**Background**

Protein laboratories concentrate and desalt dilute samples many times a day. They need a single-use 15 mL centrifugal ultrafilter: a capped tube holding a sample chamber with a 10 kDa ultrafiltration membrane. Spinning drives water and salts through, and larger molecules stay behind. It must run in the centrifuges and racks that laboratories already own for 50 mL conical tubes. Demand is 500,000 a year.

**Goals**

- Take 15 mL of sample in a swinging bucket and 12 mL in a fixed-angle rotor, and catch up to 15 mL of filtrate clear of the chamber when upright.
- Offer at least 5 cm² of active membrane.
- Never spin dry. No more than 0.35 mL stays behind in a swinging bucket, and at least 0.08 mL at a fixed angle, whichever way the chamber faces.
- Let a 200 µL pipette tip reach the concentrate. The tip is 1 mm wide at its end and 7 mm across 33 mm higher up.
- Show sample and filtrate from 5 to 15 mL and concentrate from 0.2 to 3 mL, each mark true within 10%.
- Let the user pour off filtrate while the sample stays in its chamber, or cap the filtrate on its own.
- Open and close with gloved fingers, below 0.7 N·m.

**Constraints**

- Rotor and rack holes are 30.2 to 31 mm wide with a conical seat, at 36 mm pitch or more. Lids leave 120 mm of height.
- Spins reach 4,000 x g swinging, and 5,000 x g at fixed angles of 25 to 45 degrees, both measured at the tip, at radii up to 180 mm.
- No sample may bypass the membrane, and nothing may escape into the rotor.
- It works at 0 to 40 °C with water and buffers, and may be rinsed with 70% ethanol. It is non-sterile and never autoclaved.

---

**What the spin does to 15 mL**

At 4,000 x g and 180 mm, ω² is 39,240 / 0.18 = 218,000 s⁻². With heights measured from the tube's tip, the chamber's floor will lie near 46.5 mm and a full sample's surface near 111.5 mm, so their radii are 133.5 and 68.5 mm. The pressure at the floor is ½ × 1,000 × 218,000 × (0.1335² − 0.0685²) = 1.4 MPa. At 5,000 x g, 45 degrees and 12 mL it comes out the same on the tube's axis, and about 0.1 MPa higher at the floor's outer corner.

The chamber also pulls on whatever holds it: 15 g of liquid at about 90 mm radius and 15 g of plastic at about 102 mm give roughly 630 N. I rate the hanging joint for 1,100 N.

**Two steep membranes in a narrow V**

A flat membrane across the foot of the chamber is the simplest layout. A 22 mm disc has only 3.8 cm², and everything it retains settles on it. Steep membranes let the spin sweep that dense layer downward.

One steep membrane opposite a solid wall needs only one seam. At 15.4 mm wide it must be 35 mm high to reach 5 cm², and the V offers 26.6 mm between the lowest drain and its shoulder. So I use two, each 15.4 x 22.2 mm and leaning 4 degrees, with 5.9 cm² together.

The height then divides itself. Filtrate fills the tube to 43.2 mm at 15 mL, and the insert's foot hangs at 45.2 mm. The V rises to a shoulder at 80.3 mm, and together with the round cup above, it holds 15 mL at 111.5 mm, 5.2 mm below the cup's mouth.

**A pocket that cannot be spun dry**

Below the membranes the V ends in a blind pocket, 3 mm wide just above its rounded floor and 12.5 mm across. Filtration stops when the level reaches the foot of the active field, 7.2 mm above the floor. The volume is about 3.5 x 12.4 x 7.2 mm less its rounds, or 0.29 mL. No valve is needed.

At a fixed angle the surface tilts. If the field had a square foot, its outer corner would keep draining, and a 35 degree rotor would leave less than 0.05 mL. I therefore narrow the field at 45 degrees to a foot 2 mm wide before its corners are rounded. I estimate 0.15 mL left at 35 degrees and just under 0.10 mL at 25.

The floor falls 0.3 mm to its middle, where the pipette tip collects the last drop. At 33 mm above the floor the V is 7.6 mm wide, enough for the 7 mm tip.

**Plates that carry the membranes**

The membranes are bought, 0.2 mm thick on a nonwoven backing. Each is heat sealed to its own filter plate in the open. Behind it are 0.6 mm grooves and seven 1 mm drain holes. The plate's pad then enters a window in the V, and the plate is welded ultrasonically all round. Glue would be wetted by the sample.

Pressure pushes the plate outward, so the weld works in tension. The area inside the seam is about 410 mm²; at 1.4 MPa that is 570 N. The land is 80 mm long and 1.6 mm wide, so its mean stress is 4.5 MPa.

Two ribs and a round skirt back the plate. Between ribs the span is 5.6 mm and the wall under the grooves is 2.2 mm, giving 1.4 × 5.6² / (2 × 2.2²) = 4.5 MPa. Without ribs the span would be 16.8 mm and the stress 41 MPa, two thirds of polycarbonate's yield.

Body and plates are both clear PC. It is stiff, shows the level and welds to itself. PP is softer and harder to weld this way.

**Hanging the insert on the rim**

The insert's 28.2 mm flange lies on the tube's rim. A matching lead-in centres it and shares the load. Together they give 114 mm²: 5.5 MPa at 630 N and 9.7 MPa at 1,100 N. Clear medical PP yields near 25 MPa at room temperature; its creep at 40 °C is still to be worked out. The flange stands 4 mm above the rim, and two finger notches let the user lift it out.

**Letting air up and keeping sample in**

Filtrate displaces air, which must return to the cup. A vent to the outside would spray the rotor. A plain hole beside the mouth would flood at about 41 degrees or less, where 12 mL climbs to the cap on the outer side.

So the air rises between insert and tube, passes a 1 mm hole at the back of the flange, and follows a groove half round the flange's top to a mouth at the front. The ends are opposite each other. At worst both lie on the midline, where the liquid stands about 10 mm or more below the groove; otherwise one end is on the dry side. The whole path lies inside two seals: the liner on the flange, and the flange on the tube's rim.

**One cap, two closing heights**

A plug seal would grip the loose insert and pull it out with the cap. Instead a 1 mm foam liner is squeezed 0.3 mm flat on the flange. The thread is 30 x 2.5 mm with two starts, and opens in 1.3 turns. Its slope is 5 / (π × 30) = 0.05, well below plastic friction of about 0.2, so it stays shut.

With the insert out, the cap must go 4 mm lower to seal on the rim. Its thread runs on 4.3 mm past the neck's for this. Its 28.5 mm crests then pass over the barrel, which is why the barrel is only 28.2 mm there. A wider one would jam. The price is more play in the rotor.

**What moulding asks of the shapes**

At 500,000 a year the tube, cap, body and plates are injection moulded.

- **Tube:** a core forms bore and rim, and two slides form the thread and the ticks. The wall grows from 1.35 mm at the rim to 1.8 mm at the barrel's foot, toward the gate.
- **Cap:** HDPE on an unscrewing core, so nothing behind the thread is wider than its crests.
- **Body:** one wedge core forms cup, V and pocket. A slide for each window shuts on that slender core and steadies it. Two more, at front and back, form the ticks and the vent's way past the rim.
- **Plate:** a core forms pad, land and drains, and a slide forms the skirt.
- **Liner:** die-cut from closed-cell PE foam.

**Order of assembly**

1. Heat seal a membrane to each plate, skin toward the sample.
2. Weld the plates into the body one after the other. The horn bears on ledges over the seam's sides and through ports at its top and foot.
3. Wet a few inserts from each batch, test them with air and discard them, since drying out harms the membrane.
4. Press the liner into the cap.
5. Lower the insert into the tube and screw the cap on.

**Check against the brief**

- **Sample volume:** met in a swinging bucket; 15 mL stands 5.2 mm below the mouth. To be tested at a fixed angle: the 12 mL line is at 104 mm, but at about 41 degrees or less that fill wets the liner and relies on its seal. At 25 degrees the liquid presses there at about 0.2 MPa; the squeezed liner's contact pressure must be worked out and exceed this before release.
- **Filtrate volume:** met; 15 mL stands 2 mm below the insert when upright.
- **Membrane area:** met, 5.9 cm².
- **Residue, swinging:** met, 0.29 mL.
- **Residue, fixed angle:** to be tested; 25 degrees is the tightest case.
- **Pipette access:** met; 3 mm just above the floor and 7.6 mm at 33 mm.
- **Marks:** to be tested on mouldings; heights follow the inside volumes. The 15 mL line is hidden once capped.
- **Separate filtrate:** met; the insert lifts out and the cap closes on the rim.
- **Torque:** to be tested; I estimate 0.5 N·m to close and 0.3 to open.
- **Holes:** width met; the 28.2 mm barrel enters 30.2 mm. The brief gives no seat angle, so the tube's cone, 16 mm high and 27.4 to 6 mm wide, has yet to be compared with the rotors' seats.
- **Pitch:** met; at 36 mm, 33.3 mm caps leave 2.7 mm between centred tubes. In 31 mm holes the barrel has 1.4 mm of play on each side, so two tubes leaning together can touch caps, but the same play lets them stand back and every hole can be filled.
- **Height:** met, 118.8 mm.
- **Spin strength:** to be tested. Mean stresses are low, but the weld's inner edge may see about 13 MPa, the pocket's outer corner passes 1.4 MPa at 45 degrees, and no burst test exists yet.
- **Bypass and leakage:** to be tested. The vent groove leaves sealing lands of only 0.55 and 0.95 mm, and its hole narrows them to about 0.4 and 0.8 mm. The flange meets the tube's rim without a gasket.
- **Temperature and liquids:** to be tested, with ethanol on the welded PC first.

design.py (build123d, millimetres) builds the pieces and their assembly, and ends with product, the parts list, where each made piece names the folder of its shop programs. Its other words: bodies: what moves as one, the first standing still; joins: how the copies of a body hold; joints: a tree, each at 0 in the pose drawn; after: joints that move first; holds_by: the pair that keeps a setting, or hand, or load; stops: copies that meet at the end of a range; order: each copy with the way it comes from, and how far; show: about six seconds of the product at work; stands: false if it is held, hung or bolted down; comes_out: pulls right out; tube: a soft hose that may be pinched shut; yearly: how many are made in a year; spec: the ratings, loads, sizes and flows of such a product; turn: leaves its place by turning; lead: screwed in along its way.

FILE: design.py
"""15 mL centrifugal ultrafilter: a V-shaped insert with two membranes hangs in a capped conical tube."""
from math import asin, degrees, radians, tan

from build123d import *


LENGTH = 118.8
DRAFT = 0.5
SLOPE = tan(radians(DRAFT))
INSIDE_ROUND, CHAMFER = 0.4, 0.2
LEAD_H, LEAD_W = 0.5, 0.3  # lead-in of mouths and neck

# Cap
CAP_H, CAP_D, CAP_ROUND = 14.2, 32, 1.3
BAND_H, BAND_D, BAND_ROUND = 1.8, 33.3, 0.3
GRIPS, GRIP_R, GRIP_DROP = 76, 0.4, 1.9
ROOF, CAP_MOUTH_D = 1.4, 30.6
CREST_D = 28.5  # bore of the thread's crests and of the liner's pocket, so that the core unscrews
ROOF_Z = LENGTH - ROOF
LINER_D, LINER_T = 28.9, 1  # pressed into the pocket
LINER_SQUEEZE = 0.3  # drawn free; it seals on the flange, or on the tube's rim once the insert is out
TOP_Z = ROOF_Z - LINER_T + LINER_SQUEEZE

BARREL_TOP_D, BARREL_FOOT_D = 28.2, 27.4  # drafted
CONE_H, TIP_D, CONE_WALL = 16, 6, 1.5
TIP_ROUND, KNEE_ROUND = 0.8, 2
FLANGE_H, BORE_D, LIP_H = 4, 25.5, 1.2  # the insert's flange stands over a plain lip, clear of the thread
RIM_Z = TOP_Z - FLANGE_H
THREAD_D, PITCH, STARTS, TURNS = 30, 2.5, 2, 1.3  # right hand
# A round closure thread 0.85 deep, 29.9 on the neck and 30.2 in the cap: both are drawn plain at the mean
THREAD_LEAD = STARTS * PITCH
NECK_THREAD_TOP = RIM_Z - LIP_H
THREAD_Z = NECK_THREAD_TOP - TURNS * THREAD_LEAD
CAP_THREAD_TOP = NECK_THREAD_TOP + FLANGE_H + LINER_SQUEEZE  # runs on far enough to close the tube alone

# Insert: its flange lies on the whole of the tube's rim, and the rim's lead-in centres it
INSERT_H, FLANGE_D, PLAY = 71.5, BARREL_TOP_D, 0.2  # the flange passes the crests of the cap's thread
FOOT_Z = TOP_Z - INSERT_H
NOTCH_H, NOTCH_DEPTH, NOTCH_LIP, NOTCH_R = 1.3, 1, 1.5, 17  # two finger notches under the flange's top edge
# One vent, inside both seals, lets the air that the filtrate displaces rise into the cup
VENT_D, VENT_W, VENT_DEPTH = 1, 1.5, 0.7  # a hole through the flange at the back, and a mouth over the scale
# A groove under the liner joins them half round the flange: part of it stays dry whichever side faces up in the rotor
VENT_GROOVE_W, VENT_GROOVE_DRAFT = 0.8, 10
CUP_WALL = 1.3
SHOULDER_Z, FUNNEL_Z, FUNNEL_ANGLE = 80.3, 82.8, 9
SHOULDER_ROUND = 1.5  # where the V hangs from the cup

# The V: a wedge with a window in each side, over a blind pocket
LEAN, FOOT_GAP, V_WALL = 4, 2.8, 1.4
V_WIDTH, V_ROUND = 20, 1.2
FLOOR_Z, FLOOR_RISE, POCKET_W, POCKET_ROUND = 46.5, 0.3, 12.5, 1.5  # lowest in the middle
FLARE_H, FLARE_ROUND = 3, 4  # from the pocket out to the V's width
DEAD_STOP_Z = 53.7  # the drains end here: 0.3 mL stays in a swinging bucket, 0.15 mL at 35 degrees
HOLLOW_D, HOLLOW_H = 3, 7.5  # cores out the foot on either side of the pocket

# The field of a membrane ends in a point, so that the pocket keeps its fill whichever way it faces in the rotor
FIELD_W, FIELD_H, FIELD_FOOT, FIELD_CORNER = 15.4, 22.2, 2, 1.5  # 5.9 cm2 active in all
BORDER, MEMBRANE_T, BEAD_W, BEAD_H = 1, 0.2, 0.8, 0.1  # the bead melts into the border's backing and shuts it
PAD_OUT, WINDOW_OUT = 1.2, 1.3  # from the field; the plate's pad locates it in the window
GROOVES, GROOVE_W, GROOVE_DEPTH, GROOVE_PITCH = 11, 0.6, 0.4, 1.2
DRAIN_D, DRAIN_PITCH, DRAIN_ROWS, ROW_PITCH = 1, 6, 3, 7.5

# Filter plate: a flat wall with a weld land, backed by a ribbed round skirt
LAND_W, TRAP = 1.6, 0.3  # the land stands proud, with a flash trap on either side
DIRECTOR_H = 0.35  # two ridges, which the weld melts over the whole land
LAND_OUT = WINDOW_OUT + TRAP + LAND_W / 2
PLATE_TOP_Z = 79.5
PLATE_WALL = 1.1
PLATE_BACK = V_WALL + TRAP + PLATE_WALL
RIB_T, RIB_PITCH = 1, 6.6  # carry the wall against the pressure of the spin
FACET_Y = 9.5  # set in to leave the welding horn a ledge over each side of the seam
PORT_W, PORT_H = 4, 2.5  # the horn reaches the seam's top and foot through these

# Scales, as mL: (height, dashes from x to x). Each tick stands where the inside holds that much
TICK_DEPTH = 0.2
LONG, SHORT, MIDDLE = [(-4.1, 0.6)], [(-4.1, -1.7)], [(-2.5, 2.5)]
WIDE_PAIR, UNEVEN_PAIR, NARROW_PAIR = [(-4.2, -1.8), (1.8, 4.2)], [(-2.5, -1.2), (1.8, 4.2)], [(-3.1, -1.2), (1.2, 3.1)]
TUBE_SCALE = {5: (21.3, LONG), 7.5: (26.9, SHORT), 10: (32.4, LONG), 12.5: (37.8, SHORT), 15: (43.2, LONG)}
CUP_SCALE = {5: (85.9, WIDE_PAIR), 7.5: (92.4, MIDDLE), 10: (98.8, UNEVEN_PAIR),
             12: (104, MIDDLE), 15: (111.5, WIDE_PAIR)}  # the fill lines; the upper one lies under the cap
V_SCALE = {ml: (z, NARROW_PAIR) for ml, z in {0.2: 51.8, 0.5: 56.8, 1: 62.1, 2: 70.8, 3: 78}.items()}

STANDING = (Align.CENTER, Align.CENTER, Align.MIN)
HALF_TURN = Rot(0, 0, 180)
UP, DOWN, RIGHT, LEFT = (0, 0, 1), (0, 0, -1), (1, 0, 0), (-1, 0, 0)


def barrel_r(z):
    return (BARREL_FOOT_D + (BARREL_TOP_D - BARREL_FOOT_D) * (z - CONE_H) / (THREAD_Z - LEAD_H - CONE_H)) / 2


def bore_r(z):
    return BORE_D / 2 - (RIM_Z - LEAD_H - z) * SLOPE


def insert_r(z):
    return bore_r(z) - PLAY


def wall_x(z):
    """Half the gap between the V's walls."""
    return FOOT_GAP / 2 + (z - FOOT_Z) * tan(radians(LEAN))


def wall_plane(out=0):
    """The inside of the right wall at the dead stop, moved out along X: x across, y upward, z into the wall."""
    return Plane((wall_x(DEAD_STOP_Z) + out, 0, DEAD_STOP_Z), x_dir=(0, 1, 0), z_dir=Vector(RIGHT).rotate(Axis.Y, LEAN))


def field(out=0):
    """The outline of a membrane's active field, moved outward all round."""
    knee = (FIELD_W - FIELD_FOOT) / 2
    with BuildSketch(mode=Mode.PRIVATE) as outline:
        Polygon((FIELD_FOOT / 2, 0), (FIELD_W / 2, knee), (FIELD_W / 2, FIELD_H), (0, FIELD_H), (0, 0), align=None)
        mirror(about=Plane.YZ)
        fillet(outline.vertices(), FIELD_CORNER)
        if out:
            offset(amount=out)
    return outline.sketch


def ticks(marks, radius_at):
    """The V-grooves of one scale, on the front."""
    with BuildPart() as grooves:
        for z, dashes in marks.values():
            r = radius_at(z)
            for dash in dashes:
                start, end = (degrees(asin(x / r)) for x in dash)
                with BuildSketch(Plane.XZ.rotated((0, 0, start - 90))), Locations((r + TICK_DEPTH, z)):
                    RegularPolygon(2 * TICK_DEPTH, 4)
                revolve(axis=Axis.Z, revolution_arc=end - start)
    return grooves.part


def make_tube():
    cone = Vector((BARREL_FOOT_D - TIP_D) / 2, CONE_H).normalized()
    floor_r = TIP_D / 2 + CONE_WALL * (cone.X - 1) / cone.Y
    knee_z = CONE_WALL + (bore_r(CONE_H) - floor_r) * cone.Y / cone.X
    with BuildPart() as tube:
        with BuildSketch(Plane.XZ) as section:
            Polygon((0, 0), (TIP_D / 2, 0), (BARREL_FOOT_D / 2, CONE_H), (BARREL_TOP_D / 2, THREAD_Z - LEAD_H),
                    (THREAD_D / 2, THREAD_Z), (THREAD_D / 2, NECK_THREAD_TOP),  # thread
                    (BARREL_TOP_D / 2, NECK_THREAD_TOP + LEAD_H), (BARREL_TOP_D / 2, RIM_Z),  # lip
                    (BORE_D / 2 + LEAD_W, RIM_Z), (BORE_D / 2, RIM_Z - LEAD_H),  # the insert's seat
                    (bore_r(knee_z), knee_z), (floor_r, CONE_WALL), (0, CONE_WALL), align=None)
            fillet([v for v in section.vertices() if v.X > 0 and v.Y < CONE_H / 2], TIP_ROUND)
            fillet([v for v in section.vertices() if CONE_H / 2 < v.Y < RIM_Z / 2], KNEE_ROUND)
        revolve(axis=Axis.Z)
        add(ticks(TUBE_SCALE, barrel_r), mode=Mode.SUBTRACT)
    return tube.part


def grip():
    """One round-ended rib, half sunk in the cap's wall."""
    length = CAP_H - GRIP_DROP - BAND_H / 2
    with BuildPart() as rib:
        with BuildSketch(Plane.XZ):
            with BuildLine():
                Polyline((0, GRIP_R), (0, -length), (-GRIP_R - length * SLOPE, -length), (-GRIP_R, 0))
                RadiusArc((-GRIP_R, 0), (0, GRIP_R), GRIP_R)
            make_face()
        revolve(axis=Axis.Z)
    return Pos(CAP_D / 2 - GRIP_R / 8, 0, LENGTH - GRIP_DROP) * Rot(0, -DRAFT, 0) * rib.part


def make_cap():
    edge_z = LENGTH - CAP_H
    with BuildPart() as cap:
        with BuildSketch(Plane.XZ) as section:
            Polygon((0, LENGTH), (0, ROOF_Z), (CREST_D / 2, ROOF_Z), (CREST_D / 2, CAP_THREAD_TOP + LEAD_H),  # roof and pocket
                    (THREAD_D / 2, CAP_THREAD_TOP), (THREAD_D / 2, THREAD_Z), (CAP_MOUTH_D / 2, edge_z),  # thread and mouth
                    (BAND_D / 2, edge_z), (BAND_D / 2 - 2 * BAND_H * SLOPE, edge_z + BAND_H),  # band
                    (CAP_D / 2 + (CAP_H - BAND_H) * SLOPE, edge_z + BAND_H), (CAP_D / 2, LENGTH), align=None)
            fillet(section.vertices().group_by(Axis.Y)[-2].sort_by(Axis.X)[-1], INSIDE_ROUND)
            fillet(section.vertices().group_by(Axis.Y)[-1].sort_by(Axis.X)[-1], CAP_ROUND)
            fillet(section.vertices().group_by(Axis.Y)[0], BAND_ROUND)
        revolve(axis=Axis.Z)
        rib = grip()
        with PolarLocations(0, GRIPS):
            add(rib)
    return cap.part


def chamber():
    """The wedge between the membranes, with the pocket at its foot."""
    flare_z, top_z = DEAD_STOP_Z + FLARE_H, FUNNEL_Z + V_ROUND
    with BuildPart() as room:
        with BuildSketch(Plane.YZ) as outline:
            Polygon((0, FLOOR_Z), (POCKET_W / 2 - (DEAD_STOP_Z - FLOOR_Z) * SLOPE, FLOOR_Z + FLOOR_RISE),
                    (POCKET_W / 2, DEAD_STOP_Z), (V_WIDTH / 2, flare_z),
                    (V_WIDTH / 2 + (top_z - flare_z) * SLOPE, top_z), (0, top_z), align=None)
            mirror(about=Plane.YZ)
            fillet(outline.vertices().filter_by_position(Axis.Y, DEAD_STOP_Z, flare_z), FLARE_ROUND)
            fillet(outline.vertices().group_by(Axis.Y)[1], POCKET_ROUND)
        extrude(amount=wall_x(TOP_Z))
        split(bisect_by=wall_plane(), keep=Keep.BOTTOM)
        mirror(about=Plane.YZ)
        fillet([e for e in room.edges() if e.center().Z < SHOULDER_Z and abs(e.center().X) > V_ROUND], V_ROUND)
    return room.part


def reservoir():
    """The cup and its funnel, the V under it, and the vent that leads through the flange and half round its top."""
    r, mouth_r = insert_r(FUNNEL_Z) - CUP_WALL, insert_r(TOP_Z) - CUP_WALL
    with BuildPart() as room:
        with BuildSketch(Plane.XZ) as section:
            Polygon((0, FUNNEL_Z - r * tan(radians(FUNNEL_ANGLE))), (r, FUNNEL_Z), (mouth_r, TOP_Z - LEAD_H),
                    (mouth_r + LEAD_W, TOP_Z), (0, TOP_Z), align=None)
            fillet(section.vertices().sort_by(Axis.Y)[1], V_ROUND)
        revolve(axis=Axis.Z)
        add(chamber())
        with BuildSketch(Plane.XY.offset(RIM_Z)), Locations((0, insert_r(RIM_Z))):
            Circle(VENT_D / 2)
        extrude(amount=FLANGE_H, taper=-DRAFT)
        with BuildSketch(Plane.YZ), Locations((-insert_r(RIM_Z), TOP_Z)):
            Trapezoid(VENT_GROOVE_W, VENT_DEPTH, 90 - VENT_GROOVE_DRAFT, rotation=180, align=(Align.CENTER, Align.MIN))
        revolve(axis=Axis.Z, revolution_arc=180)
        with Locations((0, -insert_r(RIM_Z), TOP_Z)):
            Box(VENT_W, 2 * CUP_WALL, VENT_DEPTH, align=(Align.CENTER, Align.MIN, Align.MAX))
    return room.part


def side_room():
    """The room for the right plate under the cup: its seat, the round into the shoulder, and the window."""
    with BuildPart() as room:
        with BuildSketch(Plane.XZ) as section:
            Polygon((wall_x(FOOT_Z) + V_WALL, FOOT_Z), (FLANGE_D, FOOT_Z), (FLANGE_D, SHOULDER_Z + FLANGE_D * SLOPE),
                    (wall_x(SHOULDER_Z) + V_WALL, SHOULDER_Z), align=None)
            fillet(section.vertices().sort_by(Axis.X)[1], SHOULDER_ROUND)
        extrude(amount=FLANGE_D / 2, both=True)
        with BuildSketch(wall_plane()):
            add(field(WINDOW_OUT))
        extrude(amount=V_WALL, dir=RIGHT)
        with BuildSketch(wall_plane(V_WALL - CHAMFER)):
            add(field(WINDOW_OUT))
        with BuildSketch(wall_plane(V_WALL)):
            add(field(WINDOW_OUT + CHAMFER))
        loft(ruled=True)
    return room.part


def foot_hollows():
    with BuildPart() as hollows:
        with Locations((0, 0, FOOT_Z)), GridLocations(0, POCKET_W / 2 + insert_r(FOOT_Z), 1, 2):
            Cone(HOLLOW_D / 2, HOLLOW_D / 2 - HOLLOW_H * SLOPE, HOLLOW_H, align=STANDING)
    return hollows.part


def finger_notch():
    """A ramp into the right of the flange, deepest under its top edge."""
    with BuildPart() as notch:
        with BuildSketch(Plane.XZ), Locations((NOTCH_R, TOP_Z - NOTCH_LIP)):
            Polygon((0, 0), (2 * NOTCH_DEPTH, -2 * NOTCH_H), (2 * NOTCH_DEPTH, 0), align=None)
        revolve(axis=Axis.Z)
    return Pos(FLANGE_D / 2 - NOTCH_DEPTH - NOTCH_R, 0) * notch.part


def make_insert_body():
    seat_z = RIM_Z - LEAD_H * (LEAD_W + PLAY) / LEAD_W
    with BuildPart() as body:
        with BuildSketch(Plane.XZ):
            Polygon((0, FOOT_Z), (insert_r(FOOT_Z), FOOT_Z), (BORE_D / 2 - PLAY, seat_z), (BORE_D / 2 + LEAD_W, RIM_Z),
                    (FLANGE_D / 2, RIM_Z), (FLANGE_D / 2, TOP_Z - CHAMFER), (FLANGE_D / 2 - CHAMFER, TOP_Z),
                    (0, TOP_Z), align=None)
        revolve(axis=Axis.Z)
        with Locations((0, insert_r(RIM_Z) - VENT_D / 2, RIM_Z)):  # the vent's way past the seat's cone
            Box(VENT_W, 2 * VENT_D, 2 * VENT_D, align=(Align.CENTER, Align.MIN, Align.MAX), mode=Mode.SUBTRACT)
        add([reservoir(), foot_hollows(), ticks(CUP_SCALE | V_SCALE, insert_r)], mode=Mode.SUBTRACT)
        right_side = [side_room(), finger_notch()]
        with PolarLocations(0, 2):
            add(right_side, mode=Mode.SUBTRACT)
    return body.part


def skirt_cells():
    """The filtrate's three ways down behind the plate's wall, between its ribs."""
    height = PLATE_TOP_Z - FOOT_Z
    with BuildPart() as cells:
        with BuildSketch(Plane.XY.offset(FOOT_Z)):
            Circle(insert_r(FOOT_Z) - PLATE_WALL)
            Rectangle(BORE_D, 2 * (FACET_Y - PLATE_WALL), mode=Mode.INTERSECT)
            with GridLocations(0, RIB_PITCH, 1, 2):
                Rectangle(BORE_D, RIB_T, mode=Mode.SUBTRACT)
        extrude(amount=height, taper=DRAFT)
        split(bisect_by=wall_plane(PLATE_BACK))
        fillet([edge for edge in cells.edges() if edge.length > height and abs(edge.center().Y) < RIB_PITCH], INSIDE_ROUND)
    return cells.part


def drainage():
    """Grooves under the membrane, the gutter and cross channels that gather them, and the drain holes."""
    rows = [DRAIN_D / 2 + row * ROW_PITCH for row in range(DRAIN_ROWS)]
    with BuildPart() as ways:
        with BuildSketch(mode=Mode.PRIVATE) as lands:
            add(field(-GROOVE_W))
            with GridLocations(GROOVE_PITCH, 0, GROOVES, 1):
                Rectangle(GROOVE_W, 2 * FIELD_H, mode=Mode.SUBTRACT)
        with BuildSketch(wall_plane(MEMBRANE_T)):
            add(field())
            add(lands.sketch, mode=Mode.SUBTRACT)
            with Locations(*[(0, y) for y in rows[1:]]):
                Rectangle(FIELD_W - GROOVE_W, GROOVE_W)
        extrude(amount=GROOVE_DEPTH, dir=RIGHT)
        with BuildSketch(wall_plane(MEMBRANE_T)):
            with Locations((0, rows[0]), *[(side * DRAIN_PITCH, y) for y in rows[1:] for side in (-1, 0, 1)]):
                Circle(DRAIN_D / 2)
        extrude(amount=PLATE_BACK - MEMBRANE_T, dir=RIGHT)
    return ways.part


def weld_land():
    """The land round the pad, with the 90 degree ridges that start the ultrasonic weld."""
    seat = wall_plane(V_WALL)
    start = seat.from_local_coords((FIELD_W / 2 + LAND_OUT, FIELD_H / 2))
    with BuildPart() as land:
        with BuildSketch(Plane(start, x_dir=seat.x_dir, z_dir=seat.y_dir)):
            Trapezoid(LAND_W + TRAP / 2, 2 * TRAP, 90 - 2 * LEAN, align=(Align.CENTER, Align.MAX))
            with GridLocations(LAND_W / 2, 0, 2, 1):
                RegularPolygon(DIRECTOR_H, 4)
        sweep(path=(seat * field(LAND_OUT)).wire())
    return land.part


def make_filter_plate():
    back = wall_plane(PLATE_BACK)
    with BuildPart() as plate:
        with Locations((0, 0, FOOT_Z)):
            Cone(insert_r(FOOT_Z), insert_r(PLATE_TOP_Z), PLATE_TOP_Z - FOOT_Z, align=STANDING)
        split(bisect_by=wall_plane(V_WALL + TRAP))
        with BuildSketch(back), GridLocations(2 * FACET_Y + BORE_D, 0, 2, 1):  # the horn's ledges
            Rectangle(BORE_D, LENGTH)
        extrude(amount=BORE_D / 2, taper=-DRAFT, mode=Mode.SUBTRACT)
        with BuildSketch(back), Locations((0, -LAND_OUT), (0, FIELD_H + LAND_OUT + PORT_H / 4)):  # and its ports
            RectangleRounded(PORT_W, PORT_H, INSIDE_ROUND)
        extrude(amount=BORE_D / 2, dir=RIGHT, mode=Mode.SUBTRACT)
        with BuildSketch(wall_plane(MEMBRANE_T)):  # pad
            add(field(PAD_OUT))
        extrude(amount=V_WALL + TRAP - MEMBRANE_T, dir=RIGHT)
        with BuildSketch(wall_plane(MEMBRANE_T)):  # sealing bead
            add(field(BEAD_W))
            add(field(), mode=Mode.SUBTRACT)
        extrude(amount=BEAD_H, dir=LEFT)
        add(weld_land())
        add([skirt_cells(), drainage()], mode=Mode.SUBTRACT)
    return plate.part


def make_membrane():
    with BuildPart() as membrane:
        with BuildSketch():
            add(field(BORDER))
        extrude(amount=MEMBRANE_T)
    return membrane.part


def make_liner():
    with BuildPart() as liner:
        Cylinder(LINER_D / 2, LINER_T, align=STANDING)
    return liner.part


if __name__ == "__main__":
    membrane, plate = make_membrane(), make_filter_plate()
    assembly = Compound(children=[
        make_tube(),  # Tube-1
        make_insert_body(),  # Insert body-1
        HALF_TURN * wall_plane().location * membrane,  # Membrane-1
        wall_plane().location * membrane,  # Membrane-2
        HALF_TURN * plate,  # Filter plate-1
        Pos() * plate,  # Filter plate-2
        make_cap(),  # Cap-1
        Pos(0, 0, ROOF_Z - LINER_T) * make_liner(),  # Liner-1
    ])

THREAD = {"d": THREAD_D, "pitch": PITCH, "starts": STARTS, "from": [0, 0, THREAD_Z]}
NECK_THREAD = {"male": True, **THREAD, "to": [0, 0, NECK_THREAD_TOP]}
CAP_THREAD = {"male": False, **THREAD, "to": [0, 0, CAP_THREAD_TOP]}
LIFT, CAP_LIFT = 75, 90
SEATED, OPEN = 360 * LINER_SQUEEZE / THREAD_LEAD, round(360 * TURNS)  # the liner touches; the thread lets go
AWAY = 360 * CAP_LIFT / THREAD_LEAD
CAP_GRIP = {"grip": "Cap-1", "at": [CAP_D / 2 + GRIP_R, 0, LENGTH - CAP_H / 2], "source": "worked"}
CAP_TURN = {"joint": "cap", "hold": "Tube-1", "by": [["Liner-1", "Insert body-1"], ["Cap-1", "Tube-1"]], **CAP_GRIP}
UNCAP = {"act": "screw cap open", "from": 0, "to": OPEN, **CAP_TURN, "curve": [[0, 300], [SEATED, 5], [OPEN, 5]]}
RECAP = {"act": "screw cap close", "from": OPEN, "to": 0, **CAP_TURN, "curve": [[OPEN, 5], [SEATED, 5], [0, 500]]}
ROTOR_MOVE = {"mate": "tube 50 hole", "hold": "rotor", "by": [], **CAP_GRIP}
PIPETTE_MOVE = {"hold": "Tube-1", "by": [], "source": "worked"}
INSERT_MOVE = {"joint": "insert.slide", "grip": "Insert body-1", "at": [FLANGE_D / 2, 0, TOP_Z - NOTCH_LIP],
               "hold": "Tube-1", "by": [], "source": "worked"}

product = {
    "name": "15 mL centrifugal ultrafilter, 10 kDa PES",
    "yearly": 500000,
    "pieces": {
        "Tube": {"folder": "tube", "material": "PP medical", "finish": "clear", "threads": [NECK_THREAD]},
        "Cap": {"folder": "cap", "material": "HDPE", "finish": "#0f56dc plastic", "threads": [CAP_THREAD]},
        "Liner": {"folder": "liner", "material": "foam", "finish": "white plastic"},  # closed-cell PE liner foam
        "Insert body": {"folder": "insert_body", "material": "PC", "finish": "clear"},
        "Filter plate": {"folder": "filter_plate", "material": "PC", "finish": "clear"},
        "Membrane": {"bought": "ultrafiltration membrane, PES 10 kDa on nonwoven, "
                               f"{FIELD_W + 2 * BORDER:g} x {FIELD_H + 2 * BORDER:g} x {MEMBRANE_T}",
                     "material": "PES", "finish": "white plastic", "grams": 0.05},
    },
    "bodies": {"tube": ["Tube-1"], "cap": ["Cap-1", "Liner-1"],
               "insert": ["Insert body-1", "Filter plate-1", "Filter plate-2", "Membrane-1", "Membrane-2"]},
    "joins": [
        ["Membrane-1", "Filter plate-1", "weld"],  # heat sealed round the border, skin toward the sample
        ["Membrane-2", "Filter plate-2", "weld"],
        ["Filter plate-1", "Insert body-1", "weld"],  # ultrasonic, all round the window
        ["Filter plate-2", "Insert body-1", "weld"],
        ["Liner-1", "Cap-1", "press"],
    ],
    "joints": [
        {"name": "cap", "type": "screw", "on": "tube", "moves": "cap", "at": [0, 0, RIM_Z], "axis": UP, "pitch": THREAD_LEAD,
         "range": [0, AWAY], "comes_out": True, "holds_by": ["Liner-1", "Insert body-1"]},
        {"name": "insert", "type": "turn-slide", "on": "tube", "moves": "insert", "at": [0, 0, RIM_Z], "axis": UP,
         "range": {"slide": [0, LIFT], "turn": [-180, 180]}, "comes_out": True, "holds_by": "hand", "after": {"cap": AWAY}},
    ],
    "stops": [{"joint": "cap", "at": 0, "between": ["Liner-1", "Insert body-1"]},
              {"joint": "insert.slide", "at": 0, "between": ["Insert body-1", "Tube-1"]}],
    "order": [
        {"group": "left", "steps": [{"put": ["Filter plate-1"]}, {"put": ["Membrane-1"], "from": RIGHT, "travel": 10}]},
        {"group": "right", "steps": [{"put": ["Filter plate-2"]}, {"put": ["Membrane-2"], "from": LEFT, "travel": 10}]},
        {"group": "insert", "steps": [{"put": ["Insert body-1"]}, {"put": ["@left"], "from": LEFT, "travel": 20},
                                      {"put": ["@right"], "from": RIGHT, "travel": 20}]},
        {"group": "cap", "steps": [{"put": ["Cap-1"]}, {"put": ["Liner-1"], "from": DOWN, "travel": 20}]},
        {"put": ["Tube-1"]},
        {"put": ["@insert"], "from": UP, "travel": LIFT},
        {"put": ["@cap"], "from": UP, "travel": 20, "lead": THREAD_LEAD, "at": [0, 0, RIM_Z]},
    ],
    "show": [{"move": {"cap": OPEN}, "seconds": 1}, {"move": {"cap": AWAY}, "seconds": 0.8},
             {"move": {"insert.slide": LIFT}, "seconds": 1.4}, {"move": {"insert.slide": 0}, "seconds": 1.2},
             {"move": {"cap": OPEN}, "seconds": 0.8}, {"move": {"cap": 0}, "seconds": 1}],
    "stands": False,
    "spec": {
        "size": [BAND_D, BAND_D, LENGTH], "grams": 31,
        "mates": [["Tube-1", "tube 50"]],
        "wetted": ["Insert body-1", "Filter plate-1", "Filter plate-2", "Membrane-1", "Membrane-2", "Tube-1", "Liner-1"],
        "meets": ["water", "ethanol"], "range_c": [0, 40], "bar": 14,
        "rcf": 5000,  # at a fixed angle with 12 mL and a membrane facing up; 4000 in a swinging bucket with 15 mL
        "loads": [{"on": "Insert body-1", "newtons": 1100, "way": DOWN},  # the full insert pulls 630 N at 4000 x g, radius 180
                  {"in": "Insert body-1", "bar": 14}],
        "flows": [{"of": "water", "in": [side * (wall_x(DEAD_STOP_Z) + V_WALL), 0, DEAD_STOP_Z + DRAIN_D / 2],
                   "out": [0, 0, CONE_H]} for side in (-1, 1)]  # filtrate, from behind each membrane
        + [{"of": "air", "in": [0, 0, CONE_H], "out": [0, 0, RIM_Z]}],
        "acts": [
            UNCAP,
            {"act": "pipette the sample in", "mate": "serological pipette", "from": 0, "to": 30, **PIPETTE_MOVE,
             "curve": [[0, 0], [30, 0]]},
            RECAP,
            {"act": "tube into hole", "from": 100, "to": 0, **ROTOR_MOVE, "curve": [[100, -0.45], [0, -0.45]]},
            {"act": "tube from hole", "from": 0, "to": 100, **ROTOR_MOVE, "curve": [[0, 0.45], [100, 0.45]]},
            UNCAP,
            {"act": "pipette from the pocket", "mate": "tip 200", "from": 0, "to": TOP_Z - FLOOR_Z, **PIPETTE_MOVE,
             "curve": [[0, 0], [TOP_Z - FLOOR_Z - 1, 0], [TOP_Z - FLOOR_Z, 0.5]]},
            {"act": "lift insert out", "from": 0, "to": LIFT, **INSERT_MOVE, "curve": [[0, 0.15], [LIFT, 0.15]]},
            {"act": "lower insert in", "from": LIFT, "to": 0, **INSERT_MOVE, "curve": [[LIFT, -0.15], [0, -0.15]]},
            RECAP,
        ],
    },
}
